**Background**

An operator of welding cells makes steel frames and brackets in short runs. It needs an arc welding robot arm that stands on its own pedestal and carries its wire spool, wire feeder and torch. Controller and welding supply stand in a cabinet nearby. The operator runs the robots in two shifts and pays for their repairs. About 1,500 robots are wanted a year.

**Goals**

- Carry 6 kg at the tool face, with its centre of mass up to 80 mm ahead of the face and 80 mm off its axis.
- Reach 1,374 mm from the vertical axis to the wrist centre.
- Serve stations in front and at both sides: at least 300° of swing about the vertical axis.
- With the outer arm level, point the tool face straight down and straight up.
- Turn at 150°/s or more on the three main axes and 330°/s or more on the three wrist axes.
- Return to a taught point within 0.15 mm.
- Weld with 1.2 mm wire at 350 A, 60% duty.
- Know its position after a weekend without power.
- Let any drive motor be changed with hand tools while the arm stays on its pedestal.

**Constraints**

- Supply: three-phase 200 V; drive motors of 2.8 kW in all.
- Tool face to ISO 9409-1-40-4-M6. Wire on standard S 300 spools.
- Some robots go on existing frames without the pedestal: four M16 screws on a 300 mm square.
- On the pedestal, the mounting face lies 550 to 750 mm above the floor. The pedestal fits a floor patch 750 mm square.
- The arm with its welding gear is lifted by a 250 kg hoist.
- Spatter, grinding dust and welding fume are always present.
- Manufacturing cost aim: EUR 15,000, without cabinet.

**Design reasoning**

**What the load asks of each axis**

I start with estimated masses: upper arm 14 kg, elbow 12, forearm 7, wrist 3, and feeder with bracket and cables 7. They are to be weighed on the first arm.

- J3: elbow, forearm, wrist and payload give 12 × 0.05 + 7 × 0.48 + 3 × 0.75 + 6 × 0.94 = 11.85 kg m along the arm. The feeder and the forearm's 135 mm rise add about 6 kg m across it. At the worst tilt, 9.81 × √(11.85² + 6²) = 130 N m.
- J2: 9.81 × (14 × 0.28 + 35 × 0.55) + 130 = 357 N m.
- J5: the payload's lever is √(286² + 100²) = 303 mm, so 6 × 9.81 × 0.303 = 18 N m, and the wrist adds 3. J4 needs no more.
- J6: 6 × 9.81 × 0.08 = 4.7 N m.

| Axis | Needed, N m | Rated / peak, N m | Motor | Ratio |
|---|---|---|---|---|
| J1 | acceleration only | 255 / 750 | 750 W | 133 |
| J2 | 357 | 380 / 1,029 | 1,000 W | 141 |
| J3 | 130 | 240 / 612 | 750 W | 126 |
| J4 | 21 | 23 / 68 | 100 W | 94.5 |
| J5 | 21 | 23 / 56 | 100 W | 93.3 |
| J6 | 4.7 | 7 / 23 | 100 W | 50 |

A 750 W motor on J2 would give about 2.4 × 141 × 0.84 = 284 N m, too little. Stretched out, the arm has about 50 kg m² about J1, so 750 / 50 = 15 rad/s² brings it to 170°/s in 0.2 s.

**Where the drives and cables go**

The links follow from the reach: 160 + 550 + √(650² + 135²) = 1,374 mm.

| Choice | Taken | Alternative | Why it loses |
|---|---|---|---|
| Elbow drive | on the elbow | at the shoulder, with a push rod | saves 6.9 × 0.55 × 9.81 = 37 N m on J2, but adds a lever, a rod and their bearings, and locks at dead centre before 180°; J3 has 265° |
| J1 motor | beside the axis, with 20 and 82 teeth | on the axis | blocks the middle, where fifteen lines rise |
| Wrist drives | motors in fork and barrel | shafts from the elbow, with bevel gears | saves 0.65 × (0.52 + 0.75) × 9.81 = 8 N m on J3, which has 110 to spare, and needs nested shafts and set gear pairs |
| Torch cable | outside the forearm | through a hollow wrist | needs larger hollow gears on J4 and J6; the cost aim decides |
| Feeder | on the elbow | on the turret | saves 38 N m on J2, but the torch cable must then cross J2 and J3 as well |

**Gears with little play, and one stage with more**

J1 to J3 take bought cycloidal reducers, J4 to J6 strain-wave units, all with their own main bearings. Only J1 has a spur stage outside its reducer. Its two gears are each cut 0.1 mm thin, so a reversal loses 0.2 / 82 / 32.54 × 1,374 = 0.10 mm at the wrist centre. The reducer's own play, about 1 arcminute, adds 0.4 mm.

On J4 the gear's roller bearing shares the forearm's tilting moment with a 75 × 95 mm ball bearing 62 mm ahead of it. On J5 a 60 × 78 mm bearing steadies the wrist body in the cheek opposite the gear. Reducer sizes are those of their class and must be checked against the suppliers' drawings.

**Stopping a runaway arm**

On J1 to J3 a polyurethane buffer on a soft 20 mm pin meets a pad just beyond each software limit. J2's peak torque loads its pin with 1,029 / 0.122 = 8.4 kN. The pin should bend at about 25 kN, still to be tested, and is then replaced instead of a casting. A full-speed crash adds about ½ × 33 × 3.3² = 180 J; whether pin and castings take it must be worked out.

**Fifteen lines across moving joints**

The harness is clipped under the base's deck, takes J1's twist in a loop, and rises through a steel tube of 46 mm bore. Its bend below the tube gives the 17 mm welding cable a radius of 54 mm, only 3.2 diameters, and must be widened. Ten lines go on to the elbow in a 26 mm sleeve, which passes inside the upper arm between two windows. Three diameters ask for a 78 mm bend radius; I estimate 82 mm at the worst fold; if the first arm shows less than 78 mm, the spans must grow. The lines pass the turret uncut, so it needs no terminals, but a broken one must be drawn out all the way.

The J6 leads lie in a flat coil round the J5 axis, which winds as the wrist bends. The welding cable of 70 mm² carries 350 × √0.6 / 70 = 3.9 A/mm². Phenolic parts and glass-epoxy bushes keep torch and feeder off the earthed arm.

**Materials and processes at 1,500 a year**

| Pieces | Material | Process and what it asks |
|---|---|---|
| Base, turret | cast iron | sand cast; draft, one core each |
| Upper arm, elbow housing, forearm, wrist fork, wrist body | aluminium A356 | sand cast and heat treated; hard washers under the reducers' bolts |
| Floor, head and top plates; columns | mild steel S235 | laser; sawn tube; welded, top plate bolted |
| Connector plate, hub caps, motor plates, belt guard, feeder bracket | mild steel S235 | laser, some bent |
| Spool and torch brackets | structural steel S355 | laser and bent |
| Hood, battery, elbow and side covers | ABS V0 | injection moulded; draft, even walls |
| J1 wheel and pinion | steel 16MnCr5 | turned, hobbed, hardened |
| Cable tube, J4 shaft, wrist pivot, tool flange | steel C45 | turned |
| Bulkhead, torch clamp | aluminium 6061-T6 | milled from plate |
| Pulleys, J6 adapter, nose cap | aluminium 6061-T6 | turned |
| J4 hub | aluminium 7075-T6 | turned |
| Lead guard; guard bearing | stainless steel 304; acetal | turned |
| Insulators | phenolic laminate | turned or cut from strip |
| Battery board | FR4 | etched board |

Iron stays where no motor lifts it; the castings that J2 and J3 lift are aluminium. Sand moulds give the hollow links at a pattern's cost, which suits this volume better than steel dies. Motors, reducers, bearings, seals, belts, feeder, torch and spool spindle are bought.

**A flat face on a welded pedestal**

Welding distorts the head plate. Milling the finished pedestal would need a machine that takes a 630 mm high weldment. Instead I machine a loose 19 mm top plate and bolt it on over four peel shims, which are thinned until it lies unstrained.

**Building and repairing it**

1. Pedestal; then turret, J1 reducer, base and main harness, joined on the bench and lifted on.
2. J1 motor and J2 drive, then the upper arm.
3. The elbow, hung on with its back open so that the harness can be drawn in; then bulkhead, J4 motor and belt.
4. Fork, wrist body, J5 drive, leads and covers; last, feeder, torch and spool.

The fork's screws are driven through its throat, so the wrist body must come out before the fork does. J2's and J3's brakes sit in their motors, so the arm is propped before either is removed.

**Check against the brief**

| Target | Verdict |
|---|---|
| 6 kg, 80 mm ahead and off axis | not shown until the masses are weighed; J2 has only 23 N m left, J4 and J5 only 2 N m, so any excess must come off the castings |
| Reach 1,374 mm | met, 1,374 mm |
| Swing 300° | met, 340° |
| Tool face straight down and up | met, J5 goes 130° down and 110° up |
| 150 and 330°/s | 150 met, slowest 170°/s; 330 not shown: J4 and J5 motors need 5,200 rpm for it, and about 5,830 for their 370°/s, to be confirmed with the supplier |
| Return within 0.15 mm | to be tested, with each point approached from one side; J1's lost motion, 0.5 mm on a reversal, is the weak spot |
| 350 A, 60%, 1.2 mm wire | cable and torch sized for it; heating to be tested |
| Position after a weekend | met once the cell is fitted, which isn't in the model yet: 64 h × 0.4 mA = 26 mAh of a lithium AA cell's 2.4 Ah |
| Motor change | J1 to J5 met; J6 comes out with the nose, and reaching its plugs is to be tried; failing that, the barrel needs a hand hole |
| 200 V, 2.8 kW | met, 2.8 kW |
| Tool face, M16 square, S 300 spool | met: M6 on 40 mm, M16 on 300 mm, 50 mm hub in a 50.5 mm bore |
| Mounting face 550 to 750 mm | met, 649 mm |
| Floor patch 750 mm | met, plates of 630 × 630 and 540 × 640 mm |
| 250 kg hoist | met by estimate, 186 kg; two M12 eye bolts |
| Spatter and dust | to be tested; ABS covers near the arc are the risk and may have to be metal; they have no gaskets in the model yet |
| Two shifts | not shown; life of gears, bearings and cables must be worked out |
| EUR 15,000 | not costed, and to be priced before release; served by the outside torch cable, sand castings, laser-cut sheet and loose top plate |

The outside torch cable can also catch on a workpiece, which the programmer must allow for until the forearm gets a cable guide; the model has none.

design.py (build123d, millimetres) builds the pieces and their assembly, and ends with product, the parts list, where each made piece names the folder of its shop programs. Its other words: bodies: what moves as one, the first standing still; joins: how the copies of a body hold; joints: a tree, each at 0 in the pose drawn; couples: gears, screws, belts and cables; cables: drawn only; order: each copy with the way it comes from, and how far; show: about six seconds of the product at work; stands: false if it is held, hung or bolted down; mounted: what a wall, door or bench holds; yearly: how many are made in a year; spec: the ratings, loads, sizes and flows of such a product; drives: what moves each axis; tools: tool points with their payload; unit: two parts of one bought reducer or screw. Part 1 of 5:

FILE: design.py
"""Six-axis arc welding robot, 6 kg payload and 1,374 mm reach, on its pedestal, with feeder, torch and spool.

Each link is drawn in its own frame: the origin on its joint, x forward, y to the robot's left, z up.
"""
import functools
import math
from bisect import bisect
from itertools import accumulate
from typing import NamedTuple

from build123d import *


X, Y, Z = Vector(1, 0, 0), Vector(0, 1, 0), Vector(0, 0, 1)
CUT = Mode.SUBTRACT

# ISO 4762 screws by size: pitch, head diameter, key, tap drill, clearance hole, counterbore
PITCH = {3: 0.5, 4: 0.7, 5: 0.8, 6: 1.0, 8: 1.25, 10: 1.5, 12: 1.75, 16: 2.0}
HEAD = {3: 5.5, 4: 7, 5: 8.5, 6: 10, 8: 13, 10: 16, 12: 18, 16: 24}
KEY = {3: 2.5, 4: 3, 5: 4, 6: 5, 8: 6, 10: 8, 12: 10, 16: 14}
TAP_DRILL = {3: 2.5, 4: 3.3, 5: 4.2, 6: 5, 8: 6.8, 10: 8.5, 12: 10.2, 16: 14}
CLEARANCE = {3: 3.4, 4: 4.5, 5: 5.5, 6: 6.6, 8: 9, 10: 11, 12: 13.5, 16: 18}
COUNTERBORE = {3: 6.5, 4: 8, 5: 10, 6: 11, 8: 15, 10: 18, 12: 20, 16: 33}
WASHER = {5: (5.3, 10, 1), 6: (6.4, 12, 1.6), 8: (8.4, 16, 1.6), 10: (10.5, 20, 2)}  # ISO 7089, 300 HV, captive under the heads that bear on cast aluminium
PLAY = 0.04  # off the diameter of every pilot and spigot
PRESS = 0.02  # of the diameter, between a ring or dowel and the seat that it is pressed or glued into
RUN = 0.1  # off the diameter of what turns in a bought unit or a seal
LEAD = 0.5  # lead-in chamfer of bores and shaft ends
EDGE = 0.4  # chamfer of cut edges that a hand meets, on pieces too heavy to tumble
DRAFT = 1.5  # of castings and mouldings
NOTCH = (3.2, 3)  # width and depth of the zero marks: a key drops into both of a pair when their axis is at zero


def face(at, normal):
    """The plane through a point whose z is the normal."""
    return Plane(at, x_dir=Y if abs(normal.X) > 0.9 else X, z_dir=normal)


def circle_of(pcd, count, start=0):
    return [(pcd / 2 * math.cos(a), pcd / 2 * math.sin(a)) for a in (math.radians(start + 360 * k / count) for k in range(count))]


def corners(width, height):
    return [(u * width / 2, v * height / 2) for u, v in ((1, 1), (-1, 1), (-1, -1), (1, -1))]


def mark(at, normal, r, outward):
    """Where a zero mark begins on the face round a point; it runs out along the plane's x."""
    return Plane(Vector(at) + outward * r, x_dir=outward, z_dir=normal)


class Screws(NamedTuple):
    """A set of screws. The plane is the face where the thread begins, with z toward the heads."""
    joint: Plane
    spots: list
    size: int
    grip: float
    length: float
    through: float = 0  # the wall, where the holes are not blind
    washer: bool = False  # it is part of the grip

    @property
    def seat(self):
        return self.grip - (WASHER[self.size][2] if self.washer else 0)

    @property
    def counterbore(self):
        return WASHER[self.size][1] + 1 if self.washer else COUNTERBORE[self.size]

    def on_washers(self, washer=True):
        return self._replace(grip=self.grip + WASHER[self.size][2], washer=True) if washer else self

    @property
    def thread(self):
        return math.ceil(self.length - self.grip + 1.5 * PITCH[self.size] + 0.3)

    @property
    def drilled(self):
        return self.thread + 3 * PITCH[self.size]

    def moved(self, place):
        return self._replace(joint=Plane(place * self.joint.location))

    def places(self, height=0):
        return [self.joint.location * Pos(u, v, height) for u, v in self.spots]


class Seat(NamedTuple):
    """A stepped bore, sunk from a plane whose z points out of the metal: (diameter, depth) from the mouth in."""
    mouth: Plane
    steps: list


class Cycloid(NamedTuple):
    """A two-stage cycloidal reducer: z = 0 is its output face, and z points to the motor."""
    flange: float
    body: float
    hub: float
    length: float
    ear: tuple  # from, to
    bore: float
    crank: float  # radius to the three crankshafts
    sun: float  # pitch circle of the input gear
    ring: float  # bore of the O-ring at the output face
    case_bolts: tuple  # circle, count, size, length
    hub_bolts: tuple  # circle, size, wall, length, washers

    @property
    def case_screws(self):
        pcd, count, size, length = self.case_bolts
        return Screws(face((0, 0, self.ear[1]), -Z), circle_of(pcd, count), size, self.ear[1] - self.ear[0], length)

    @property
    def hub_screws(self):
        pcd, size, wall, length, washer = self.hub_bolts
        return Screws(face((0, 0, 0), -Z), circle_of(pcd, 9, 20), size, wall, length).on_washers(washer)

    @property
    def dowel(self):
        return Pos(self.hub_bolts[0] / 2, 0, 0)


class Wave(NamedTuple):
    """A strain-wave gear unit with a crossed roller bearing: z = 0 is its hub's face, and z points to its flange."""
    flange: float
    body: float
    hub: float
    length: float
    ear: float  # where the flange begins
    bore: float
    generator: float
    ratio: int
    case_bolts: tuple  # circle, count, size, length
    hub_bolts: tuple  # circle, count, size, wall, length, washers

    def case_screws(self, heads):
        pcd, count, size, length = self.case_bolts
        return Screws(face((0, 0, self.ear if heads > 0 else self.length), Z * heads), circle_of(pcd, count, 180 / count), size, self.length - self.ear, length)

    @property
    def hub_screws(self):
        pcd, count, size, wall, length, washer = self.hub_bolts
        return Screws(face((0, 0, 0), -Z), circle_of(pcd, count, 180 / count), size, wall, length).on_washers(washer)

    @property
    def dowel(self):
        return Pos(self.hub_bolts[0] / 2, 0, 0)


class Servo(NamedTuple):
    """An AC servo motor: z = 0 is its face, the shaft points to -z, and the plugs to +x."""
    side: float
    pilot: float
    pcd: float
    flange: float
    length: float
    shaft: float
    reach: float
    bolts: tuple  # count, size, length
    plug: float  # how far they stand out; 0 where they sit on the motor's end
    key: tuple  # DIN 6885: width, top from the axis

    @property
    def screws(self):
        count, size, length = self.bolts
        return Screws(Plane.XY, circle_of(self.pcd, count, 45), size, self.flange, length)


class Socket(NamedTuple):
    """A MIL-C-5015 box socket on the connector plate."""
    at: tuple
    shell: float
    barrel: float  # behind the flange
    hole: float
    flange: float
    bolts: float


# ---- Axes, and the pose
SHOULDER = Pos(160, 0, 405)  # J2 from the middle of the base's face
ELBOW = Pos(0, 0, 550)  # J3 from J2
FOREARM_RISE = 135  # J4 above J3
WRIST_X = 650  # J5 ahead of J3
BARREL_RISE, FLANGE_X = 20, 206  # the tool flange from J5
POSE = {"J1": 0, "J2": -15, "J3": -12, "J4": 0, "J5": 95, "J6": 0}  # from upper arm upright, forearm level and wrist straight
TRAVEL = {"J1": (-170, 170), "J2": (-90, 155), "J3": (-180, 85), "J4": (-270, 270), "J5": (-110, 130), "J6": (-400, 400)}

# ---- Bought drives; their sizes are those of their class, to be checked against the supplier's drawing before ordering
RV1 = Cycloid(222, 182, 160, 68, (26, 50), 57, 56, 70, 95, (204, 8, 10, 40), (126, 10, 18, 30, False))
RV2 = Cycloid(159, 136, 118, 65, (22, 40), 30, 35, 15.6, 36, (148, 16, 6, 25), (90, 10, 18, 35, True))
RV3 = Cycloid(133, 113, 94, 62, (20, 36), 30, 29.5, 14.3, 36, (123, 16, 5, 25), (66, 8, 18, 35, True))
RV_PLATE, RV_PILOT, RV_DOWEL = 22, 3, (8, 16)  # output plate; depth of its pilot; the dowel that clocks it
CASE_CORD, HUB_CORD, HUB_GROOVE = 2, 3, (4, 2.3)  # of the O-rings; the groove's width and depth
SW4 = Wave(90, 72, 66, 48, 32, 34, 46, 80, (82, 8, 4, 25), (52, 6, 5, 12, 20, True))
SW5 = Wave(79, 60, 44, 32, 25, 0, 38, 80, (71, 6, 4, 14), (30, 6, 5, 12, 20, True))
SW6 = Wave(64, 50, 38, 28, 21, 6.4, 31, 50, (57, 6, 3, 12), (16, 4, 4, 3.5, 10, False))
SW4_RECESS = (44, 3)  # the pilot in its output flange
WAVE_DOWEL, DOWEL, DOWEL_PLAY = (4, 10), (6, 16), 2  # the one that clocks each strain-wave hub, and those of bulkhead and fork; room beyond their free ends
# A pilot or one round dowel centres each joint, and a diamond pin clocks it: its head bears on two lands across the line between them, and lets their distance stray by 0.1
DIAMOND_LAND, DIAMOND_WAIST = 0.2, 0.8  # in diameters: the width of each land, and of the head between its ridges
INPUT5_D, INPUT5_KEY, INPUT5_BEARING = 10, (3, 6.2), 4.5  # the J5 unit's input shaft, its key, and the width of its bearing
SERVO_750 = Servo(80, 70, 90, 8, 135, 19, 35, (4, 5, 16), 14, (6, 12))
SERVO_1000 = Servo(100, 95, 115, 10, 140, 19, 35, (4, 8, 20), 16, (6, 12))
SERVO_100 = Servo(40, 30, 46, 5, 101, 8, 25, (2, 4, 10), 0, (3, 5.2))
SERVO_PILOT, KEY_PLAY = 3, 0.3
END_PLUGS, END_PLUG = [(6, 6), (-6, -6)], (10, 9)  # the small motors' keyed power and encoder plugs: side, height
INPUT_GEAR = (4, 39, 49)  # from the motor's face: where its sleeve begins, and where its pinion begins and ends, beyond the motor's shaft
INPUT_SEAL = (28, 40, 7)
RV1_RATIO, RV2_RATIO, RV3_RATIO = 32.54, 141, 126  # the last two: 1 + 40 pins x planet / sun

# ---- Hard stops of J1 to J3: a polyurethane buffer on a soft steel pin meets a flat pad just beyond each of the controller's limits.
# The pin bends at about 25 kN, before castings or gears break, and is changed after a crash
STOP_PIN, STOP_SUNK, BUFFER, STOP_GAP = (20, 60), 37, (42, 22), 0.6  # ISO 2338, and its depth; diameter, length; degrees
STOP_Y, STOP_BOSS, STOP_PAD, STOP_PAD_Y = -54, 24, (22, 50), (-96, -56)  # the pads: width, and length into the arm
STOP1_R, STOP2_AT, STOP3_AT = 192, (122, 190), (108, 76)  # radius, and angle forward from upright
STOP2, STOP3 = (Plane(Rot(0, angle, 0) * face((0, STOP_Y, r), -Y).location) for r, angle in (STOP2_AT, STOP3_AT))

# ---- Harness
# The arm's sleeve is as slim as its leads allow, and its spans so long that it bends no tighter than three diameters in all of J2's and J3's range
WELD_CABLE_D, SLEEVE_D, BUNDLE_D = 17, 26, 40  # 70 mm2; the arm's sleeve; all that rises through J1
ARM_LEADS = {  # x, y and diameter: they lie side by side from the base to the elbow, in a circle of 22.3
    "J3 power": (7.6, 0.4, 7), "J3 encoder": (5.9, 6.2, 5), "J4 power": (5.6, -5.9, 6), "J4 encoder": (-6.8, 5.2, 5), "wrist power": (-0.3, 4.1, 8), "wrist encoder": (-7.6, -0.8, 7),
    "feeder power": (-4.6, -6.7, 6), "feeder signal": (0.7, -8.6, 5), "gas": (0.3, -3, 6), "earth": (-3.5, 9, 3)}
ARM_RISER, SPREAD = (6, -6), 1.14  # their middle in the J1 tube; by so much all lines part in the grommet over it
RISERS = {"J1 power": (-13, -4, 8), "J1 encoder": (-10, -11, 6), "J2 power": (4, 13, 8), "J2 encoder": (11, 10, 6), "welding": (-8, 8, WELD_CABLE_D)}
RISERS |= {name: (ARM_RISER[0] + x, ARM_RISER[1] + y, d) for name, (x, y, d) in ARM_LEADS.items()}
WRIST_LEADS = {  # y, z and diameter in the J4 lead guard, and z in the fork
    "J5 power": (-3.2, 0, 6, 5), "J5 encoder": (0, -4.9, 5, -5), "J6 power": (3.2, 0, 6, -14), "J6 encoder": (0, 4.9, 5, 14)}
GRIP = 0.4  # of the diameter, by which rubber is squeezed in its seat
CLIP_T = 2
LEAD_PLUG_W = {"Power": 16, "Signal": 13, "J4 power": 11, "J4 encoder": 9}  # no plug fits another's socket
LEAD_PLUG_X, LEAD_PLUG_H, LEAD_PLUG_AXIS, LEAD_PLUG_EAR = (3.5, 17.5, 27.5), 13, 8.5, 3  # socket's back, mouth, and plug's end, from the screw

# ---- Pedestal
PLATE_T, FLOOR_PLATE, TOP_PLATE, PLATE_R = 19.05, (630, 630), (540, 640), 10
ANCHORS, ANCHOR_D = corners(550, 550), 22
COLUMN, COLUMN_WALL, COLUMN_R, COLUMN_H = (304.8, 203.2), 6.35, 16, 591  # three tubes of 12 x 8 inch
COLUMN_BACK = -55  # where the front pair meets the rear tube
COLUMN_PLACES = [*(Pos(COLUMN_BACK + COLUMN[0] / 2, side * COLUMN[1] / 2) for side in (1, -1)), Pos(COLUMN_BACK - COLUMN[1] / 2, 0) * Rot(0, 0, 90)]
VENT_D = 20  # under each tube
FACED, FACED_W = 1, 364  # the band of the top plate that is milled flat
# The weldment is too tall for the mill. So the top plate is machined loose, and bolted from below to a welded head plate, on four shims that are peeled until it lies unstrained
HEAD_LEDGE, HEAD_EAR, HEAD_WINDOW, SHIM = 10, 56, (250, 150, 20), (17, 40, 2)  # round the tubes, for the welds; the ears' width; inside each tube; bore, diameter, thickness
HEAVY_WASHER = (17, 30, 3)
TOP_BOLTS = Screws(face((0, 0, FACED - PLATE_T), -Z), [(x, side * y) for x, y in ((150, 236), (-215, 196)) for side in (1, -1)], 16, SHIM[2] + PLATE_T + HEAVY_WASHER[2], 40, PLATE_T)
TOOLING_D = 6.6  # the holes by which work is screwed to the mill's plate
BASE_DOWELS, BASE_DOWEL, BASE_DOWEL_SUNK = [Pos(100, y) for y in (150, -150)], (12, 30), 16  # the first round, ISO 2338, the second a diamond pin
PEDESTAL_H = 3 * PLATE_T + COLUMN_H + SHIM[2] - FACED

# ---- Base
FOOT, FOOT_T, FOOT_R, FOOT_SEAT = 344, 17.5, 22, 16
BASE_BOLTS = Screws(Plane.XY, corners(300, 300), 16, FOOT_SEAT + HEAVY_WASHER[2], 35)
DRUM_R, DRUM_H, DRUM_ROOM_R, DECK = 153, 135, 137, (66, 82)
BOX_BACK, BOX_W, BOX_H, BOX_WALL, BOX_FRAME = -268, 216, 112, 10, 18
BOX_WINDOW, BOX_WINDOW_Z = (180, 80), 56
STOP_LUG = (-222, -146, 133)  # back, front, top
STOP_LUG_W = 2 * STOP1_R * math.sin(math.radians(180 - TRAVEL["J1"][1] - STOP_GAP)) - BUFFER[0]
ZERO1, ZERO1_HOLE = Pos(0, -143), (6, 12)  # a pin drops through the turret's skirt into the drum when J1 is at zero
GEAR1 = face((0, 0, 87), Z)
DECK_PAD, DECK_SPOT = 176, (152, 69)
TUBE_D, TUBE_BORE, TUBE_FLANGE, TUBE_Z = 52, 46, (76, 5), (DECK_SPOT[1], 200)
TUBE_SCREWS = Screws(face((0, 0, TUBE_Z[0]), -Z), circle_of(65, 4, 45), 4, TUBE_FLANGE[1], 12)
TUBE_RING, TUBE_RECESS = (TUBE_D, 2), (57.4, 1.5)  # the O-ring over the tube's flange
# J1's grease goes in at the turret, down through the reducer and its bore into a sump in the deck, and by a well and a way in a rib to the drain plug in the drum
SUMP, SUMP_WELL, DRAIN_RIB = (86, 3), (12, 14), (22, 88)  # diameter and depth below the reducer; the rib's width and top
DRAIN1 = (face((10, -145, 78), -Y), 108)  # the plug's face, and the length of the way
WELL1 = Pos(DRAIN1[0].origin.X, DRAIN1[0].origin.Y + DRAIN1[1], GEAR1.origin.Z)
BASE_TOP_SEAT = Seat(GEAR1.offset(RV_PILOT), [(RV1.hub, RV_PILOT), (SUMP[0], RV_PILOT + SUMP[1]), (TUBE_D, RV_PILOT + 18)])
PANEL = face((BOX_BACK, 0, BOX_WINDOW_Z), -X)
PANEL_SIZE, PANEL_T, PANEL_R = (210, 108), 4.76, 6
PANEL_SCREWS = Screws(PANEL, [(u, v) for u in (-98, 98) for v in (-40, 0, 40)], 5, PANEL_T, 12)
SOCKETS, SOCKET_T = [Socket((66, -18), 44.5, 41.3, 42, 50.8, 39.7), Socket((6, -21), 38.1, 34.9, 35.5, 44.5, 34.9)], 3  # shell 28 for power and shell 24 for signals: neither plug fits the other socket
SOCKET_SCREWS = Screws(Plane.XY.offset(PANEL_T), [(s.at[0] + u, s.at[1] + v) for s in SOCKETS for u, v in corners(s.bolts, s.bolts)], 3, SOCKET_T, 8)
WELD_INLET, GAS_INLET, WELD_THREAD, GAS_THREAD = (34, 25), (-4, 28), (20, 1.5), (12, 1.0)  # the plugs' nuts of 50 and 44 and the welding plug's grip of 35 stand 11 apart or more
WELD_NUT, GAS_NUT, LUG_T, LUG_L = (24, 4), (17, 4), 1.2, 14  # across flats, height; the earth wires' ring terminals
PLATE_EARTH = Screws(Plane((60, 24, 0), x_dir=Y, z_dir=-Z), [(0, 0)], 4, LUG_T, 6, PANEL_T)
DECK_EARTH = Screws(Plane((-47, 0, DECK_SPOT[1]), x_dir=-X, z_dir=-Z), [(0, 0)], 4, LUG_T, 6)
DECK_CLIP = Screws(Plane((-94, 2, 54), x_dir=(0.9, 1, 0), z_dir=-Z), [(0, 0)], 5, CLIP_T, 10)  # holds the harness before its loop
BOARD, BOARD_T, BOARD_AT, BOARD_HOLES, BOARD_HOLE_D, STANDOFF = (62, 72), 1.6, (-56, 0), corners(53, 63), 3.2, 8
CELL_PEGS, CELL_PEG_D = [(-3, 23.25), (-15, -23.25)], 2.65  # for the AA holder
STANDOFF_SCREWS = Screws(Plane.XY.offset(PANEL_T), [(BOARD_AT[0] + u, v) for u, v in BOARD_HOLES], 3, 0, 4)
BOARD_SCREWS = Screws(Plane.XY, BOARD_HOLES, 3, BOARD_T, 6)
BOARD_LEAD, BOARD_LEAD_D, BOARD_GROMMET = (21, -17), 6, (8, 4)  # the hole for the cell's lead; the plate's grommet under it: hole, bore
BOARD_GROMMET_AT = (BOARD_AT[0] + BOARD_LEAD[0], BOARD_AT[1] + BOARD_LEAD[1])
CELL_COVER, CELL_COVER_H, CELL_COVER_WALL, CELL_COVER_EDGE = (72, 106, 9), 36, 2, 6  # the cell is changed outside the plate, clear of all power terminals
CELL_COVER_AT, CELL_COVER_WELL = Pos(*BOARD_AT, PANEL_T), 1.5  # the wall of its screws' wells
CELL_COVER_SCREWS = Screws(Plane.XY, [(0, 45.5), (0, -45.5)], 4, 3.5, 8, PANEL_T)

# ---- Turret; rows are (z, back, front, right, left, fullness, parting)
TURRET_Z = 137
SKIRT = [(0, TURRET_Z), (166, TURRET_Z), (166, 154), (162, 159), (140, 168), (134, 176), (132, 198), (124, 206), (0, 212)]
TOWER = [(146, -70, 158, -60, 146, 2.4, 0), (180, -52, 166, -54, 141, 3, 0), (215, -38, 177, -49, 136, 3.6, 0), (260, -26, 196, -46, 127, 4.5, 0),
         (330, -12, 226, -45, 116, 6, 0), (375, 18, 238, -44, 112, 7, 0), (420, 60, 238, -44, 111, 7, 0), (458, 100, 218, -44, 110, 7, 0)]
FACET, FACET_SIZE = Plane((90, 124, 262), x_dir=X, z_dir=(0, 1, 0.19)), (120, 76, 68, 16)  # the shallow scoop under the J2 motor: width, height, its sides' angle, corner radius
TURRET_WALL, TURRET_FLOOR = 10, 204
HOUSE = (-212, 62, 142, 258, 116, 14)  # the box behind the tower: back, front, bottom, top, half width, edge radius
HOUSE_STEP = (-52, 234, -90, 0)  # its right side is lower, under the upper arm laid back: from this y, the lower top, and the ramp's two ends
SHELF, BARREL_PAD = ((-29, 30), (-42, 112), (240, 349)), ((-18, 18), (-16, 40), (80, 101))  # for the lifting eyes: on the tower's back, and on the shoulder
EYES, EYE_SPOT = Screws(Plane.XY.offset(345), [(-14, -22), (-14, 92)], 12, 0, 20.5), 32  # DIN 580
FRONT_EYE = EYES._replace(joint=Plane(SHOULDER * Pos(0, 22, 99)), spots=[(0, 0)])  # takes a third eye for transport
BARREL2_R, BARREL2_Y, WELL2_R = 91, (-48, 115), 78
DOG_X, DOG_W, STOP1 = (140, 220), 68, face((STOP1_R, 0, TURRET_Z), -Z)  # the lug that carries the J1 stop
SPUR_M, PINION_TEETH, WHEEL_TEETH, BACKLASH = 2, 20, 82, 0.1
MOTOR1_BEARING = 157.5  # from the front
MOTOR1 = Rot(0, 0, MOTOR1_BEARING) * Pos(SPUR_M * (PINION_TEETH + WHEEL_TEETH) / 2, 0, 202) * Rot(0, 0, -90 - MOTOR1_BEARING)
MOTOR1_PAD, PINION_ROOM = 96, (50, 42)
WHEEL_Z, WHEEL_W, WHEEL_BORE = 164, 14, 64
WHEEL_SCREWS = Screws(Plane.XY, circle_of(82, 4, 45), 5, 9, 16)
PINION_Z, PINION_W, PINION_HUB, PINION_SET = 163, 16, (34, 28), (5, 22.5)  # hub: diameter, top; set screw: size, height
CENTRE_BEARING, TUBE_SEAL = (60, 78, 10), (TUBE_D, 68, 8)
COLLAR = (72, 56, 208)  # round the harness's grommet, over the tube: diameter, bore, top
GEAR1_SEAT = Seat(face((0, 0, TURRET_Z), -Z), [(RV1.body, 44), (CENTRE_BEARING[1] + PRESS, 54), (TUBE_SEAL[1], 62), (COLLAR[1], COLLAR[2] - TURRET_Z)])
MOTOR1_SEAT = Seat(Plane(MOTOR1), [(SERVO_750.pilot, 5), PINION_ROOM])
HOOD_AT, HOOD_PAD, HOOD_WINDOW = Pos(-100, 35, 260), (-200, -32, -46, 102), (108, 112, 16)
HOOD_ROWS = [(0, 0, 132, 128, 22), (42, 1, 125, 122, 24), (68, 4, 114, 114, 28), (86, 10, 92, 100, 30)]  # height, shift, length, width, radius
HOOD_WALL, HOOD_EARS, HOOD_EAR_D = 3, [(-74, 34), (-74, -34), (0, -72)], 14
HOOD_SCREWS = Screws(Plane(HOOD_AT), HOOD_EARS, 4, HOOD_WALL, 10, 16)
GEAR2 = face((0, -72, 0), Y)
MOTOR2 = Plane((0, 31, 0), x_dir=(-1, 0, -1), z_dir=Y).location
GEAR2_SEAT = Seat(face((0, BARREL2_Y[0], 0), -Y), [(RV2.flange + 2, 16), (RV2.body, 57), (INPUT_SEAL[1], 66), (32, 79)])
MOTOR2_SEAT = Seat(Plane(MOTOR2), [(SERVO_1000.pilot, 4)])
MOTOR2_PAD, MOTOR2_SCREWS = 138, SERVO_1000.screws.moved(SHOULDER * MOTOR2)
GLAND_D, GLAND_PITCH, GLAND_L, GLAND_FLANGE, GLAND_HEX = 32, 1.5, 20, (44, 4), 36  # the sleeve's two glands, through which the harness passes uncut
TURRET_GLAND, GLAND_TURN = face((16, 2 - HOUSE[4], 231), -Y), (44, 0, 40)  # the lower one is an elbow, whose outlet points forward, clear of the arm's sweep
TURRET_WELD, WELD_SPOT, WELD_GLAND = face((-176, 2 - HOUSE[4], 192), -Y), 36, (25, 10, 1.5)  # the welding cable's gland: thread, length, pitch
TOOLING_HOLES = [(-60, 142), (-60, -142), (100, -117)]  # through the skirt, for the milling fixture
ZERO2 = [mark((0, y, 0), Y * side, BARREL2_R - 4.5, X) for y, side in ((BARREL2_Y[0], -1), (BARREL2_Y[0] - 3, 1))]  # on the turret, on the upper arm
GREASE = (10, 1.0, 8)  # DIN 908 plug M10 x 1, and its thread's length
GREASE1 = (face((39, -126, 176), -Y), 48)  # the plug's face, and the depth of the way to the gear
GREASE2 = (Plane(FRONT_EYE.joint.location * Pos(0, -27)), 35)
SPOOL_ARM_T = 7.94
SPOOL_SCREWS, SPOOL_PAD = Screws(face((-130, HOUSE[4] - 2, 211), Y), corners(48, 36), 8, SPOOL_ARM_T, 16, TURRET_WALL + 2), (92, 78, 10)

# ---- Spool and its bracket
SPOOL_AT, SPOOL_D, SPOOL_W, SPOOL_BORE, WIRE_D = face((-130, 295, 380), Y), 300, 100, 50.5, 268
SPOOL_ARM_R, SPOOL_ARM_W, SPOOL_ARM_Z, SPOOL_ARM_Y = 15, 80, (178, 268), 283  # foot's end, shelf's underside; the spindle's face
SPINDLE_SCREW = Screws(face((SPOOL_AT.origin.X, SPOOL_ARM_Y, SPOOL_AT.origin.Z), -Y), [(0, 0)], 16, SPOOL_ARM_T, 30)
POST_X, POST_Z = -64, (420, 490, 670)  # the bracket runs on as a post: where it leans forward, and the underside of its head
WIRE_GUIDE, GUIDE_PITCH = Screws(Plane((POST_X, SPOOL_AT.origin.Y + SPOOL_W / 2, POST_Z[2] + SPOOL_ARM_T)), [(0, 0)], 16, 0, SPOOL_ARM_T, SPOOL_ARM_T), 1.5
GUIDE_Z = (-30, 36)  # the guide's inlet, and the conduit's end in it

# ---- Upper arm
ARM_Y, ARM_PARTING, ARM_WALL = (-120, -57), -88, 7
ARM = [(z, back, front, *ARM_Y, 5, ARM_PARTING) for z, back, front in (
    (0, -82, 82), (50, -108, 66), (100, -126, 44), (170, -140, 14), (250, -143, 2), (320, -139, -2), (395, -124, 2), (465, -104, 16), (510, -86, 36), (550, -64, 58))]
ARM_HOLLOW = (104, 468)
HUB_Y, HUB_R, DISH_Y, HUB_SUNK = (-123, -51), (91, 74), -98, 16
ARM_WINDOWS, ARM_WINDOW = [(-70, 168, 8), (-54, 424, -12)], (92, 44)  # x, z, lean; length, width
ARM_RIM, ARM_TROUGH, ARM_RIM_Y = (84, 30), (75, 19), (-100, -120.6)  # a raised rim runs from the J2 hub round the lower window: radii at both; its root, and the floor inside it
ARM_SEATS = [Seat(face((0, HUB_Y[1], 0), Y), [(RV2.flange + 5, 7), (RV2.body + 4, 18), (RV2.hub, 21)]),
             Seat(Plane(ELBOW * face((0, HUB_Y[1], 0), Y).location), [(RV3.flange + 3, 8), (RV3.body + 4, 18), (RV3.hub, 21)])]
HUB_DRAINS, DRAIN_BOSS, DRAIN_Y = Screws(Plane((0, DISH_Y, 0), x_dir=Z, z_dir=-Y), [(0, 0), (ELBOW.position.Z, 0)], GREASE[0], 0, GREASE[2]), 22, -66  # let old grease out
CLIP_BOSS = 18
CLIPS = [Screws(Plane((x, ARM_Y[0] - 2, z), x_dir=(1, 0, lean), z_dir=-Y), [(0, 0)], 5, CLIP_T, 10, ARM_WALL + 6) for x, z, lean in ((-116, 215, 0.03), (-104, 385, -0.2))]
SLEEVE_Y, SLEEVE_TILT, SLEEVE_RISE = -106, 28, 25  # a holder in each window keeps the sleeve off its edges
SLEEVE_HOLDERS = [Screws(Plane(Pos(x, SLEEVE_Y, z) * Rot(0, -lean, 0) * Pos(0, 0, 15 * side) * Rot(90 - side * SLEEVE_TILT, 0, 0) * Pos(0, 0, -SLEEVE_RISE)), [(0, 0)], 5, 3, 12)
                  for (x, z, lean), side in zip(ARM_WINDOWS, (1, -1))]
ARM_EARTH = Screws(Plane((-66, -74, 140), x_dir=Z, z_dir=-Y), [(0, 0)], 4, LUG_T, 6)
BLANK = Screws(Plane.XY, [(0, 0)], 5, 0, 6)  # screws that close the threads for the user's own cable clips
ARM_BLANK = BLANK._replace(joint=face((-70, ARM_Y[0] + 1, 310), -Y), through=ARM_WALL)
HUB_CAP_T, HUB_CAP_RIM, HUB_CAP_LEDGE = 1.9, 9, 11
HUB_FACES = [Plane(place * face((0, HUB_Y[0], 0), -Y).location) for place in (Location(), ELBOW)]
HUB_CAP_SEATS = [Seat(at, [(2 * (r - HUB_CAP_RIM), HUB_CAP_T)]) for at, r in zip(HUB_FACES, HUB_R)]
HUB_CAP_D = [seat.steps[0][0] - 1 for seat in HUB_CAP_SEATS]
HUB_CAP_SCREWS = [Screws(Plane.XY, circle_of(2 * (r - HUB_CAP_RIM) - HUB_CAP_LEDGE, 3, 90), 4, HUB_CAP_T, 8) for r in HUB_R]
HUB_CAPS = [at.offset(-HUB_CAP_T).location for at in HUB_FACES]

# ---- Elbow
GEAR3 = GEAR2
BARREL3_R, BARREL3_Y, WELL3_R = 73, (-48, 62), 61
MOTOR3 = Plane((0, 28, 0), x_dir=Z, z_dir=Y).location
GEAR3_SEAT = Seat(face((0, BARREL3_Y[0], 0), -Y), [(RV3.flange + 2, 12), (RV3.body, 60), (INPUT_SEAL[1], 69), (32, 76)])
MOTOR3_SEAT = Seat(Plane(MOTOR3), [(SERVO_750.pilot, 4)])
MOTOR3_PAD, MOTOR3_SCREWS = 110, SERVO_750.screws.moved(MOTOR3)
NECK = [(-12, -62, 66, -46, 50, 6, 0), (20, -60, 90, -46, 50, 6, 0), (50, -46, 114, -46, 50, 6, 0), (74, -27, 132, -46, 49, 6, 0), (100, -19, 142, -46, 47, 6, 0)]
CASE_X, CASE_Z, CASE_W, CASE_R, CASE_WALL = (-25, 148), (80, 214), 104, 8, 6
CASE_MOUTH, CASE_MOUTH_Z, CASE_FRAME = (72, 112), 150, 14
GEAR4, SNOUT = face((92, 0, 0), X), (103, 168)  # the snout's diameter and end
FOREARM_BEARING = (75, 95, 10)  # in the snout, it shares the forearm's tilting moment with the gear's own bearing
ROLL = Pos(0, 0, FOREARM_RISE)
GEAR4_SEAT = Seat(face((SNOUT[1], 0, FOREARM_RISE), X), [(FOREARM_BEARING[1] + PRESS, 73), (SW4.hub, 76), (38, 90)])
# The sleeve's upper gland is straight. It stands in the sector which the upper arm never sweeps, opposite the arm's window in the middle of J3's range
ELBOW_GLAND, GLAND_H, GLAND_BOSS = face((134, -CASE_W / 2, 62), -Y), 28, 27
GLAND_WAY = ((60, 150), (-28, 10), (46, 78))  # from there into the neck
ELBOW_BLANK = BLANK._replace(joint=face((86, 3 - CASE_W / 2, 168), -Y))
ZERO3 = [mark((0, y, 0), Y * side, BARREL3_R - 3, X.rotate(Axis.Y, 30)) for y, side in ((BARREL3_Y[0], -1), (HUB_Y[1], 1))]  # on the elbow, on the upper arm
GREASE3 = (face((1.5 - BARREL3_R, -6, 0), -X), 18)
BULKHEAD = face((CASE_X[0], 0, FOREARM_RISE), -X)  # with all under the elbow's cover
BULKHEAD_T, BULKHEAD_MID, BULKHEAD_SIZE = 9.5, -13, (CASE_W - 1, 130)
BULKHEAD_SCREWS = Screws(Plane.XY, [(u, v + BULKHEAD_MID) for u, v in corners(86, 108)], 5, BULKHEAD_T - 5, 12)
BULKHEAD_DOWELS = [Pos(u, 10) for u in (-43.5, 43.5)]  # a round one and a diamond pin put the rear bearing on the gear's axis
EARTH_RECESS = (12, 6)  # in the housing's rim, under the bulkhead: width and depth
ELBOW_EARTH = Screws(Plane((CASE_X[0] + EARTH_RECESS[1], -42, 110), x_dir=Z, z_dir=-X), [(0, 0)], 4, LUG_T, 6)
LEAD_WINDOW, MOTOR_WINDOW, EDGE_STRIP = ((0, 35), (56, 14)), 46, 0.8  # a grommet strip lines the leads' window
# The J4 motor goes in with its two leads lying along it; they come out through slots beside it and notches in its plate, and are plugged on the belt guard
MOTOR_LEAD_U, MOTOR_LEAD_SLOT, LEAD_BRANCH = 30, 10, ((23, 33), (32, 17))  # the slots; the branches of the window for the harness's J4 leads
REAR_BEARING = (25, 37, 7)
REAR_SEAT = Seat(Plane.XY.offset(BULKHEAD_T), [(REAR_BEARING[1] + PRESS, BULKHEAD_T)])
CAP_H, CAP_WALL, CAP_EDGE = 68, 3, 16
CAP_WELL = (1.8, 1.2)  # the wall of its screws' wells, and the radius at their roots
CAP_HOLE, GROMMET_BORE = ((20, 21), 22), 18  # for the feeder's leads and gas hose
CAP_SCREWS = Screws(Plane.XY.offset(BULKHEAD_T), [(u, BULKHEAD_MID + 4) for u in (-34, 34)], 4, CAP_WALL, 10)
SHAFT4_X, SHAFT4_D, SHAFT4_TUBE, SHAFT4_BORE, SHAFT4_FLAT = (-59, 88), 25, 28.575, 20.637, 11.7
GUARD_X, GUARD_D, GUARD_WALL, GLUE_GAP = (-66, 176), 17.462, 0.7, 0.06
GUARD_EDGE, GUARD_SKIRT = 0.3, 3  # the chamfer inside both ends; the bush on the front end, which stops on the J4 hub
# The belt guard stands on the bulkhead between pulley and leads; it carries the lead guard's rear end and the plugs of the J4 motor's and the forearm's leads
SHIELD_T, SHIELD_R, SHIELD_W, SHIELD_GAP = 1.9, 2, (79, 48, 28), 57  # widths of the web, of the plate and at its tip; between the two feet
SHIELD_V, SHIELD_H = (43, 28.7, 20, -21), 37.5  # below the J4 axis: feet's tips, web's underside, where it narrows, tip; height of its inner face
SHIELD_SCREWS = Screws(Plane.XY.offset(BULKHEAD_T), [(u, 37) for u in (-34, 34)], 4, SHIELD_T, 10, BULKHEAD_T)
GUARD_BEARING, LEAD_GRIP_T = (20, 24, 8.5), 3.5  # its pilot, its body's diameter and height
GUARD_FLANGE = (40, 3)  # diameter and thickness; screwed to the belt guard, it takes the leads' twist and pull
GUARD_SCREWS = Screws(Plane.XY.offset(SHIELD_H + SHIELD_T), circle_of(32, 2, 90), 3, GUARD_FLANGE[1], 5, SHIELD_T)
GUARD_LIP = (15.2, 2.6, GUARD_BEARING[2] - LEAD_GRIP_T)  # in it, a lip 1 behind the tube's end keeps the leads off that turning edge: bore, from, to
ELBOW_PLUGS = Screws(Plane((0, SHIELD_V[1], 17.5), x_dir=Z, z_dir=Y), [(0, -18), (0, -1.5)], 3, LEAD_PLUG_EAR, 5, SHIELD_T)
MOTOR4_PLUGS = ELBOW_PLUGS._replace(joint=Plane(ELBOW_PLUGS.joint.offset(-SHIELD_T).origin, x_dir=Z, z_dir=-Y), spots=[(0, side * LEAD_BRANCH[1][0]) for side in (-1, 1)])

# ---- Belt stages of J4 and J5, HTD 5M, 9 wide
BELT_PITCH, BELT_W, BELT_T, BELT_LINE = 5, 9, 2, 0.57
SMALL_TEETH, LARGE_TEETH, GROOVE = 24, 28, (3.3, 2.2)
PULLEY_W, PULLEY_RIM, PULLEY_GAP = 11, (2, 2.5), 11  # teeth; flange's thickness and height; from the motor's face
BELT4, BELT5, SPAN4, SPAN5 = 225, 390, 47.4, 130  # lengths, and the distances between centres that they give
MOTOR_PLATE, MOTOR_PLATE_T, MOTOR_SLOT, PLATE_PILOT = (44, 72, 8), 4.76, 3, SERVO_100.pilot + 0.2
SLOT_WASHER, PLATE_NOTCH = (4.3, 9, 0.8), 8
PLATE_SCREWS = Screws(Plane.XY, corners(22, 58), 4, MOTOR_PLATE_T + SLOT_WASHER[2], 12)
PLATE4 = BULKHEAD.location * Pos(0, -SPAN4, BULKHEAD_T) * Rot(0, 0, 90)
FLIP = Rot(180, 0, 0)

# ---- Forearm: (radius, x) along its outside
FOREARM = [(49, 172), (41.5, 222), (38.5, 310), (38.5, 418)]
FOREARM_X, FOREARM_FLANGE, FOREARM_SPIGOT = (169, 428), 100, (52, 3)
FOREARM_BORE = [(20, 193), (33, 205), (33, 394), (20, 406)]
FOREARM_BLANK = BLANK._replace(joint=face((265, FOREARM[2][0], 0), Y), through=6)
ZERO4 = [mark((SNOUT[1], 0, FOREARM_RISE), X, SNOUT[0] / 2 - 2, Z), mark((FOREARM_X[0], 0, 0), -X, FOREARM[0][0] - 2, Z)]  # on the elbow, on the forearm
HUB4 = GEAR4.offset(SW4.length)  # the hub between gear and forearm
HUB4_L, HUB4_FLANGE, HUB4_SHOULDER, HUB4_SPIGOT = FOREARM_X[0] - HUB4.origin.X, 16, (80, SNOUT[1] - FOREARM_BEARING[2] - HUB4.origin.X), (50, 4)
HUB4_SCREWS = Screws(face((0, 0, HUB4_L), -Z), circle_of(62, 8), 6, 22, 35)
FOREARM_SEAT = Seat(face((FOREARM_X[0], 0, 0), -X), [(HUB4_SPIGOT[0], HUB4_SPIGOT[1] + 1)])
FOREARM_SCREWS = Screws(face((FOREARM_X[1], 0, 0), X), corners(34, 54), 6, 37, 50).on_washers()  # driven through the fork's throat, before the wrist body goes in
FOREARM_DOWEL = FOREARM_SCREWS.joint.location * Pos(0, 33)

# ---- Wrist fork; rows are (x, -z, z, -y, y, fullness, parting)
WRIST = Pos(WRIST_X, 0, 0)
FORK_BACK, FORK_R, FORK_Y, FORK_GAP, FORK_THROAT = 505, 50, 58, 36, 560
COLLAR_END = 446
FORK_NECK = [(COLLAR_END - 4, -48, 48, -48, 48, 2, 0), (462, -48, 48, -52, 52, 2.6, 0), (485, -47.5, 47.5, -55, 55, 4, 0), (515, -46, 46, -55, 55, 5, 0)]
FORK_PAD = ((496, 552), (-26, 26), 2.5)  # under the J5 motor: x, y, height
FORK_SEAT = Seat(face((FOREARM_X[1], 0, 0), -X), [(FOREARM_SPIGOT[0], FOREARM_SPIGOT[1] + 1)])
FORK_BORE, FORK_WINDOW, FORK_GROMMET = 44, (515, 62, 46), (434, 10)  # the grommet holds the leads' twist off the plugs
POCKET_Y, POCKET_R, POCKET_LOBE = 47, 45, 10
COVER_R, COVER_H, COVER_WALL, COVER_EDGE = 48.5, 19, 2.5, 12
COVER_WELL = (1.5, 0.8)  # the wall of its screws' wells, and the radius at their roots
COVER_FIELD = (21, -149, -15, 1)  # the raised field in its face: radius, its two centres, height
COVER_SPOTS = [(469, 0), (588, 38), (588, -38)]
COVER_SCREWS = Screws(Plane.XY, [(x - WRIST_X, z) for x, z in COVER_SPOTS], 4, 3, 10)
COVERS = [Plane((WRIST_X, side * FORK_Y, 0), x_dir=X, z_dir=Y * side).location for side in (1, -1)]
GEAR5 = face((0, 22, 0), Y)
PLATE5 = face((WRIST_X - SPAN5, POCKET_Y, 0), Y).location
# Under the right cover the J6 motor's leads lie in a coil, like a clock's spring, between a clip on the fork and a grommet in the pivot, which turns with the wrist body
RIGHT_FLOOR, PIVOT_BEARING = face((WRIST_X, -POCKET_Y, 0), -Y), (60, 78, 10)
WRIST_PLUGS = Screws(RIGHT_FLOOR, [(-132, -33.5), (-132, 33.5)], 3, LEAD_PLUG_EAR, 8)
COIL_CLIP, COIL_CLIP_D = Screws(Plane(RIGHT_FLOOR.location * Pos(-64, -4) * Rot(0, 0, 90)), [(0, 0)], 5, CLIP_T, 10, POCKET_Y - FORK_GAP), 11
CHEEK_SEATS = [Seat(face((WRIST_X, POCKET_Y, 0), Y), [(SW5.body, POCKET_Y - FORK_GAP + 1)]), Seat(RIGHT_FLOOR, [(PIVOT_BEARING[1] + PRESS, PIVOT_BEARING[2] - 0.5), (73, POCKET_Y - FORK_GAP + 1)])]
PIVOT = face((0, -31, 0), -Y)  # on the wrist body
PIVOT_SPIGOT, PIVOT_BORE, PIVOT_FLANGE = (45, 7), (36, 40), (88, 17.5, 20.5)  # diameter, length; below and round the grommet; diameter, from, to
PIVOT_SHOULDER = (65, 17)  # for the bearing's inner ring: diameter, height
PIVOT_LEADS, PIVOT_GROMMET = [(-14, 0, 6), (0, 14, 5)], (-5.5, 2.5)  # in the grommet: x, z, diameter; where it begins and ends
COIL_R, COIL_PITCH, COIL_START, COIL_LEVELS = 41.5, 6.2, 225, (30.5, 24)  # where it begins, in degrees round from the fork's x; the two leads' heights on the pivot
PIVOT_SCREWS, PIVOT_DOWEL = Screws(Plane.XY, circle_of(52, 4, 45), 3, PIVOT_FLANGE[1], 25), Pos(26, 0)
ZERO5 = [mark(RIGHT_FLOOR.origin, -Y, PIVOT_FLANGE[0] / 2 - 3, -X), mark((0, 0, PIVOT_FLANGE[2]), Z, PIVOT_FLANGE[0] / 2 - 3, -X)]  # on the fork, through the pivot's flange

# ---- Wrist body, nose and tool flange
KNUCKLE_R, KNUCKLE_Y, BARREL_END, BARREL_D = 40, 33, 152, 86
BARREL = [(x, -top, -bottom, -half, half, n, 0) for x, bottom, top, half, n in (
    (-36, -10, 50, 26, 2.4), (0, -15, 57, 29, 2.6), (40, -20, 61, 31.5, 2.7), (66, -22, 62, 33.5, 2.6), (100, -22.5, 62.5, 41, 2.1), (BARREL_END - 14, -22.5, 62.5, 42.5, 2))]
BARREL_WALL, BARREL_MOUTH, PIVOT_CORE = 5.5, 58, 38
KNUCKLE_SEATS = [Seat(face((0, KNUCKLE_Y, 0), Y), [(SW5.body + 3, 8), (SW5.hub, 11)]), Seat(face((0, -KNUCKLE_Y, 0), -Y), [(PIVOT_BEARING[0] + 2, KNUCKLE_Y + PIVOT.origin.Y), (PIVOT_SPIGOT[0], 10)])]
KNUCKLE_WAY = (43, 43)  # from the right, for the leads and the J5 hub screws: diameter, depth
NOSE = face((BARREL_END, 0, BARREL_RISE), X)
NOSE_SEAT = Seat(NOSE, [(62, 4)])
ADAPTER_T, ADAPTER_RECESS, NOSE_L, NOSE_D, NOSE_SEAL = 14, 2, 34, 73, (50, 65, 6)
NOSE_PCD, NOSE_SCALLOP = 76, 8
NOSE_SCREWS = Screws(Plane.XY, circle_of(NOSE_PCD, 4, 45), 4, ADAPTER_T + 8, 30)
MOTOR6_SCREWS = SERVO_100.screws._replace(length=12).moved(FLIP)
GEAR6 = face((FLANGE_X - 14, 0, BARREL_RISE), -X)
TWIST = Pos(FLANGE_X, 0, BARREL_RISE)
TOOL = face((0, 0, 0), X)
FLANGE_D, FLANGE_T, FLANGE_RECESS = 50, 14, (25, 10.5)  # ISO 9409-1-40-4-M6: the 25 H7 recess is clear for 6.5 over the hub screws' heads
FLANGE_DOWEL, FLANGE_PIN = Pos(0, 20), (6, 8)  # its 6 H7 pin hole
ZERO6 = [mark((0, 0, NOSE_L), Z, NOSE_D / 2 - 2.3, -Y), mark((0, 0, 0), Z, FLANGE_D / 2 - 2, -Y)]  # on the nose cap, on the flange

# ---- Torch holder and torch; the torch's frame has z along it
INSULATOR_D, INSULATOR_T = 72, 12
TOOL_PILOT, TOOL_DOWEL, HOLDER_DOWEL = (20, 5), (6, 12), Pos(0, -20)  # pilot and pin in each pad of the bracket
CLAMP_KEY = (4, 2)  # width and height of the keys on sensor and torch
HOLDER_T, HOLDER_R, HOLDER_W, HOLDER_PAD = 6.35, 8, 56, 60
HOLDER_FOOT, HOLDER_WEB, HOLDER_BENDS, HOLDER_RISE = 56, 27, (48, 58), 40  # flats between the bends, and to the pad's middle
BUSH_D, BUSH_COLLAR = 9, (13, 1.5)  # the bushes keep the screws from bridging the insulator
TOOL_SCREWS = Screws(Plane.XY, circle_of(40, 4, 45), 6, INSULATOR_T + HOLDER_T + BUSH_COLLAR[1], 30).on_washers()
SENSOR_D, SENSOR_L, SENSOR_NOSE = 56, 26, (44, 68)
SENSOR_SCREWS = Screws(face((0, 0, 0), -Z), circle_of(40, 4, 45), 5, HOLDER_T, 14)
CLAMP_T, CLAMP_SPAN, CLAMP_RIM, CLAMP_SLIT, CLAMP_TAIL = 22, 57, 8, 2, 44
TORCH_D, TORCH_BACK, TORCH_NUT, TORCH_BEND, TORCH_ANGLE, TORCH_TIP = 32, -60, (58, 112), 262, 24, 116
NECK_D, NECK_BORE, NOZZLE = 24, 8, (24, 76)
CLAMP_SCREW = Screws(face((0, 0, 0), -Y), [(CLAMP_SPAN + 35, CLAMP_T / 2)], 6, 11, 20)
WAIST_SCREW, WAIST_SUNK = Screws(CLAMP_SCREW.joint, [(31.5, CLAMP_T / 2)], 6, 16, 25, 22), 7  # between the bores, it draws both shut

# ---- Wire feeder; its frame stands on the wire's outlet, with x along the wire
FEEDER = Pos(100, 8, 337) * Rot(0, -14, 0)
STAND_T, STAND_R, STAND_X, STAND_Y, STAND_TOP = 4.76, 5, (-22, 132), (-44, 48), (262, 298)
STAND_SCREWS = Screws(face((55, 0, CASE_Z[1]), Z), corners(136, 56), 6, STAND_T, 14)
FEEDER_STRIP = (150, 25.4, 3.175)  # with the bushes, it keeps the live feeder off the earthed arm
FEEDER_FOOT = Plane(FEEDER * face((0, STAND_Y[0] + STAND_T + FEEDER_STRIP[2] - FEEDER.position.Y, -58), -Y).location)
FEEDER_SCREWS = Screws(FEEDER_FOOT, [(-20, 0), (-70, 0), (-120, 0)], 6, FEEDER_STRIP[2] + STAND_T + BUSH_COLLAR[1], 20).on_washers()

F0 = Pos(0, 0, PEDESTAL_H) * Rot(0, 0, 180)
F1 = F0 * Rot(0, 0, POSE["J1"])
F2 = F1 * SHOULDER * Rot(0, POSE["J2"], 0)
F3 = F2 * ELBOW * Rot(0, POSE["J3"], 0)
F4 = F3 * ROLL * Rot(POSE["J4"], 0, 0)
F5 = F4 * WRIST * Rot(0, POSE["J5"], 0)
F6 = F5 * TWIST * Rot(POSE["J6"], 0, 0)
UPRIGHT = Plane((0, 0, 0), x_dir=Z, z_dir=Y)  # for rows that rise along z and part across y
LYING = Plane((0, 0, 0), x_dir=X, z_dir=Y)  # for rows that run along x and part across y

# ---------------------------------------------------------------- Sculpted bodies
def section(x, y0, y1, z0, z1, n, mid, slope):
    """The outline across X at x: y0 to y1 wide at height mid, z0 to z1 high. n: 2 an ellipse, 6 nearly square. Both halves lean in by slope."""
    y, half, edges = (y0 + y1) / 2, (y1 - y0) / 2, []
    for high in (z1 - mid, z0 - mid):
        lean = min(slope * abs(high), 0.6 * half)
        turns = [k * math.pi / 400 for k in range(401)]
        rise = [abs(math.sin(t)) ** (2 / n) if 0 < k < 400 else 0 for k, t in enumerate(turns)]
        fine = [Vector(x, y + (half - lean * r) * math.copysign(abs(math.cos(t)) ** (2 / n), math.cos(t)), mid + high * r) for t, r in zip(turns, rise)]
        run = [0, *accumulate((b - a).length for a, b in zip(fine, fine[1:]))]
        spots = [(bisect(run, s := run[-1] * k / 12) - 1, s) for k in range(1, 12)]
        points = [fine[0], *(fine[i] + (fine[i + 1] - fine[i]) * ((s - run[i]) / (run[i + 1] - run[i])) for i, s in spots), fine[-1]]
        ways = [Vector(0, -lean, way * high).normalized() * (run[-1] / 12) for way in (1, -1)]
        edges.append(Edge.make_spline(points, ways, parameters=list(range(13)), scale=False))
    return Wire(edges)


def even(rows, count=14):
    """Rows at even steps, on curves that pass through the given ones and never overshoot them."""
    steps = [math.hypot(b[0] - a[0], max(abs(v - u) for u, v in zip(a[1:5], b[1:5]))) for a, b in zip(rows, rows[1:])]
    rates = [[(v - u) / h for u, v in zip(a, b)] for a, b, h in zip(rows, rows[1:], steps)]
    slopes = [rates[0], *([2 * p * q / (p + q) if p * q > 0 else 0 for p, q in zip(a, b)] for a, b in zip(rates, rates[1:])), rates[-1]]
    out = []
    for i in range(count):
        s, k = i * sum(steps) / (count - 1), 0
        while k < len(steps) - 1 and s > steps[k]:
            s, k = s - steps[k], k + 1
        t, h = s / steps[k], steps[k]
        out.append([(1 + 2 * t) * (1 - t) ** 2 * a + t * (1 - t) ** 2 * h * p + t * t * (3 - 2 * t) * b + t * t * (t - 1) * h * q for a, b, p, q in zip(rows[k], rows[k + 1], slopes[k], slopes[k + 1])])
    return out


def body(rows, at, wall=0, dome=0):
    """A smooth solid through rows (x, y0, y1, z0, z1, n, mid), or with wall the room inside it; dome rounds its start over that depth."""
    if wall:
        near = [(rows[max(k - 1, 0)], rows[min(k + 1, len(rows) - 1)]) for k in range(len(rows))]
        rows = [(r[0], *(r[i] + wall * math.hypot(1, (b[i] - a[i]) / (b[0] - a[0])) * (1 if i % 2 else -1) for i in range(1, 5)), *r[5:]) for r, (a, b) in zip(rows, near)]
    if dome:
        x, y0, y1, z0, z1, n, mid = rows[0]
        y = (y0 + y1) / 2
        rows = [*((x + wall + (dome - wall) * (1 - math.sqrt(1 - f * f)), y + (y0 - y) * f, y + (y1 - y) * f, z0 * f, z1 * f, n, mid) for f in (0.3, 0.5, 0.7, 0.85, 0.95, 1)), *rows[1:]]
    return Solid.make_loft([at * section(*r, math.tan(math.radians(DRAFT))) for r in even(rows, 22 if dome else 14)])


# ---------------------------------------------------------------- Features; each works on the part that is being built
def turn(outline, at=Plane.XY, mode=Mode.ADD, rounds=0):
    """Revolves (radius, height) corners about the plane's z; rounds is a radius for all corners off the axis."""
    with BuildSketch(Plane(at.origin, at.x_dir, -at.y_dir)) as half:
        Polygon(*outline, align=None)
        if rounds:
            fillet([v for v in half.vertices() if v.X > 0.01], rounds)
    revolve(half.sketch, Axis(at.origin, at.z_dir), mode=mode)


def rod(d, z0, z1, at=Plane.XY, mode=Mode.ADD, bore=0):
    turn([(bore / 2, z0), (d / 2, z0), (d / 2, z1), (bore / 2, z1)], at, mode)


def block(x, y, z, mode=Mode.ADD, r=0, along=Axis.Z):
    """A box between two values each way, its edges along an axis, or with None all of them, rounded by r."""
    solid = Solid.make_box(x[1] - x[0], y[1] - y[0], z[1] - z[0], Plane((x[0], y[0], z[0])))
    add(solid.fillet(r, solid.edges().filter_by(along) if along else solid.edges()) if r else solid, mode=mode)


def drafted(outline, y, mode=Mode.ADD, edge=0, parting=0):
    """Raises a face drawn in x and z from the parting to each y, with draft; edge rounds its rims."""
    halves = [Solid.extrude_taper(Plane((0, parting, 0), x_dir=X, z_dir=-Y) * outline if end < parting else (Plane((0, parting, 0), x_dir=X, z_dir=Y) * outline.mirror(Plane.XZ)), Y * (end - parting), DRAFT) for end in y]
    if edge:
        halves = [h.fillet(edge, h.edges().group_by(Axis.Y)[k]) for h, k in zip(halves, (0 if end < parting else -1 for end in y))]
    add(halves[0].fuse(halves[1]) if halves[1:] else halves[0], mode=mode)


def panel(x, z, r):
    """A rounded rectangle between two values each way."""
    flat = Face.make_rect(x[1] - x[0], z[1] - z[0]).moved(Pos(sum(x) / 2, sum(z) / 2))
    return flat.fillet_2d(r, flat.vertices())


def barrel(r, y, edge=3):
    """The outline of a cast drum about y that parts at y = 0."""
    r0, r1 = (r - abs(end) * math.tan(math.radians(DRAFT)) for end in y)
    return [(0, y[0]), (r0, y[0]), (r, 0), (r1, y[1] - edge), (r1 - edge, y[1]), (0, y[1])]


def broken(outline, size=LEAD):
    """A turned outline, given anticlockwise, with its square outside corners chamfered."""
    out = []
    for a, b, c in zip([outline[-1], *outline], outline, [*outline[1:], outline[0]]):
        u, v = Vector(b) - Vector(a), Vector(c) - Vector(b)
        if b[0] > 0 and u.normalized().cross(v.normalized()).Z > 0.9 and min(u.length, v.length) > 2.4 * size:
            out += [tuple(Vector(b) - u.normalized() * size)[:2], tuple(Vector(b) + v.normalized() * size)[:2]]
        else:
            out.append(b)
    return out


def sink(seat, clear=0):
    """Cuts a seat with its lead-ins; clear opens its first diameter above the mouth."""
    outline, top = [(0, clear), *[(seat.steps[0][0] / 2 + LEAD, clear)] * bool(clear)], 0
    for d, depth in seat.steps:
        outline += [(d / 2 + LEAD, -top), (d / 2, -top - LEAD), (d / 2, -depth)]
        top = depth
    turn([*outline, (0, -top)], seat.mouth, CUT)


def cut_at(outline, places):
    with BuildPart() as cutter:
        turn(outline)
    add([cutter.part.moved(p) for p in places], mode=CUT)


def tap(screws, through=0):
    """Tapped holes, blind with the drill's point, or through a wall."""
    r, core, through = screws.size / 2, TAP_DRILL[screws.size] / 2, through or screws.through
    blind = [(r, -screws.thread), (core, -screws.thread), (core, -screws.drilled), (0, -screws.drilled - 0.6 * core)]
    cut_at([(0, 0), (r, 0), *([(r, -through), (0, -through)] if through else blind)], screws.places())


def clear(screws, sunk=0):
    """Clearance holes; sunk: counterbored from so far above the heads' seats."""
    r, wide, g = CLEARANCE[screws.size] / 2, screws.counterbore / 2, screws.seat
    cut_at([(0, 0), (r, 0), (r, g), *([(wide, g), (wide, g + sunk)] if sunk else []), (0, g + sunk)], screws.places())


def dowel_hole(place, d, depth):
    cut_at([(0, 0), (d / 2, 0), (d / 2, depth), (0, depth + 0.3 * d)], [place])


def break_rim(part, axis, end, size=EDGE):
    """Chamfers the outline of the first (0) or last (-1) face along an axis."""
    chamfer(part.faces().filter_by(axis).sort_by(axis)[end].outer_wire().edges(), size)


def spot_face(screws, d, sunk):
    cut_at([(0, 0), (d / 2, 0), (d / 2, sunk), (0, sunk)], screws.places())


def notch(at, run=10):
    """A zero mark."""
    width, depth = NOTCH
    with BuildSketch(at) as s:
        with Locations(((run + width) / 2, 0)):
            SlotCenterToCenter(run, width)
    extrude(s.sketch, -depth, mode=CUT)


def ring_groove(place, rv):
    """For the O-ring that keeps a reducer's grease from its hub bolts."""
    outside, (width, depth) = rv.ring + 2 * HUB_CORD, HUB_GROOVE
    rod(outside, -depth, 0, Plane(place), CUT, bore=outside - 2 * width)


def gland_thread(at):
    """For a gland of the sleeve."""
    r, core, thread = GLAND_D / 2, (GLAND_D - GLAND_PITCH) / 2, GLAND_L + 3
    turn([(0, 0), (r, 0), (r, -thread), (core, -thread), (core, -thread - 3), (0, -thread - 3)], at, CUT)


def grease_hole(at, depth):
    """A spot face, the plug's thread, and the way on to the gear."""
    d, pitch, length = GREASE
    turn([(0, 14), (8, 14), (8, 0), (d / 2, 0), (d / 2, -length - 2), ((d - pitch) / 2, -length - 2), ((d - pitch) / 2, -depth), (0, -depth)], at, CUT)


def spur_teeth(teeth):
    """The outline of a spur wheel with involute teeth of 20 degrees, one tooth on +x."""
    pitch_r = SPUR_M * teeth / 2
    base, root, tip = pitch_r * math.cos(math.radians(20)), pitch_r - 1.25 * SPUR_M, pitch_r + SPUR_M
    involute = lambda r: math.tan(a := math.acos(min(base / r, 1))) - a
    half = lambda r: (math.pi * SPUR_M / 2 - BACKLASH) / (2 * pitch_r) + involute(pitch_r) - involute(r)
    point = lambda r, a: (r * math.cos(a), r * math.sin(a))
    low, step = max(base, root), 2 * math.pi / teeth
    with BuildLine() as tooth:
        for side in (-1, 1):
            ThreePointArc(*(point(r, side * half(r)) for r in (low, (low + 2 * pitch_r + tip) / 4, tip)))
            if low > root:
                Line(point(root, side * half(root)), point(low, side * half(low)))
        Line(point(tip, -half(tip)), point(tip, half(tip)))
        Line(point(root, half(root)), point(root, step - half(root)))
    return Face(Wire([edge.rotate(Axis.Z, 360 * k / teeth) for k in range(teeth) for edge in tooth.edges()]))


def strip(start, heading, run, t, r):
    """The side view of a bent strip, from the start of its right-hand face: run is flats, with angles (left is positive) between them. Also the end of that face."""
    at, way, faces = Vector(start), Vector(1, 0).rotate(Axis.Z, heading), []
    for k, step in enumerate(run):
        left = way.rotate(Axis.Z, 90)
        across = Edge.make_line(at, at + left * t)
        if k % 2 == 0:
            faces.append(Face.extrude(across, way * step))
            at += way * step
        else:
            axis = Axis(at + left * (r + t if step > 0 else -r), Z * (1 if step > 0 else -1))
            faces.append(Face.revolve(across, abs(step), axis))
            at, way = axis.position + (at - axis.position).rotate(Axis.Z, step), way.rotate(Axis.Z, step)
    return faces, at


# ---------------------------------------------------------------- Pedestal
def make_floor_plate():
    with BuildPart() as p:
        with BuildSketch():
            RectangleRounded(*FLOOR_PLATE, PLATE_R)
            with Locations(*ANCHORS):
                Circle(ANCHOR_D / 2, mode=CUT)
            with Locations(*COLUMN_PLACES):
                Circle(VENT_D / 2, mode=CUT)
        extrude(amount=PLATE_T)
        break_rim(p, Axis.Z, -1)
        chamfer(p.edges().group_by(Axis.Z)[-1].filter_by(GeomType.CIRCLE).filter_by(lambda e: math.isclose(e.radius, ANCHOR_D / 2)), EDGE)
    return p.part


def make_column():
    with BuildPart() as p:
        with BuildSketch():
            RectangleRounded(*COLUMN, COLUMN_R)
            offset(amount=-COLUMN_WALL, mode=CUT)
        extrude(amount=COLUMN_H)
    return p.part


def make_head_plate():
    with BuildPart() as p:
        with BuildSketch():
            with Locations(*COLUMN_PLACES):
                RectangleRounded(COLUMN[0] + 2 * HEAD_LEDGE, COLUMN[1] + 2 * HEAD_LEDGE, PLATE_R)
            for x, y in TOP_BOLTS.spots[::2]:
                with Locations((x, 0)):
                    SlotCenterToCenter(2 * y, HEAD_EAR, rotation=90)
            with Locations(*COLUMN_PLACES):
                RectangleRounded(*HEAD_WINDOW, mode=CUT)
            with Locations(*TOP_BOLTS.spots):
                Circle(ANCHOR_D / 2, mode=CUT)
        extrude(amount=PLATE_T)
        for end in (0, -1):
            break_rim(p, Axis.Z, end)
    return p.part
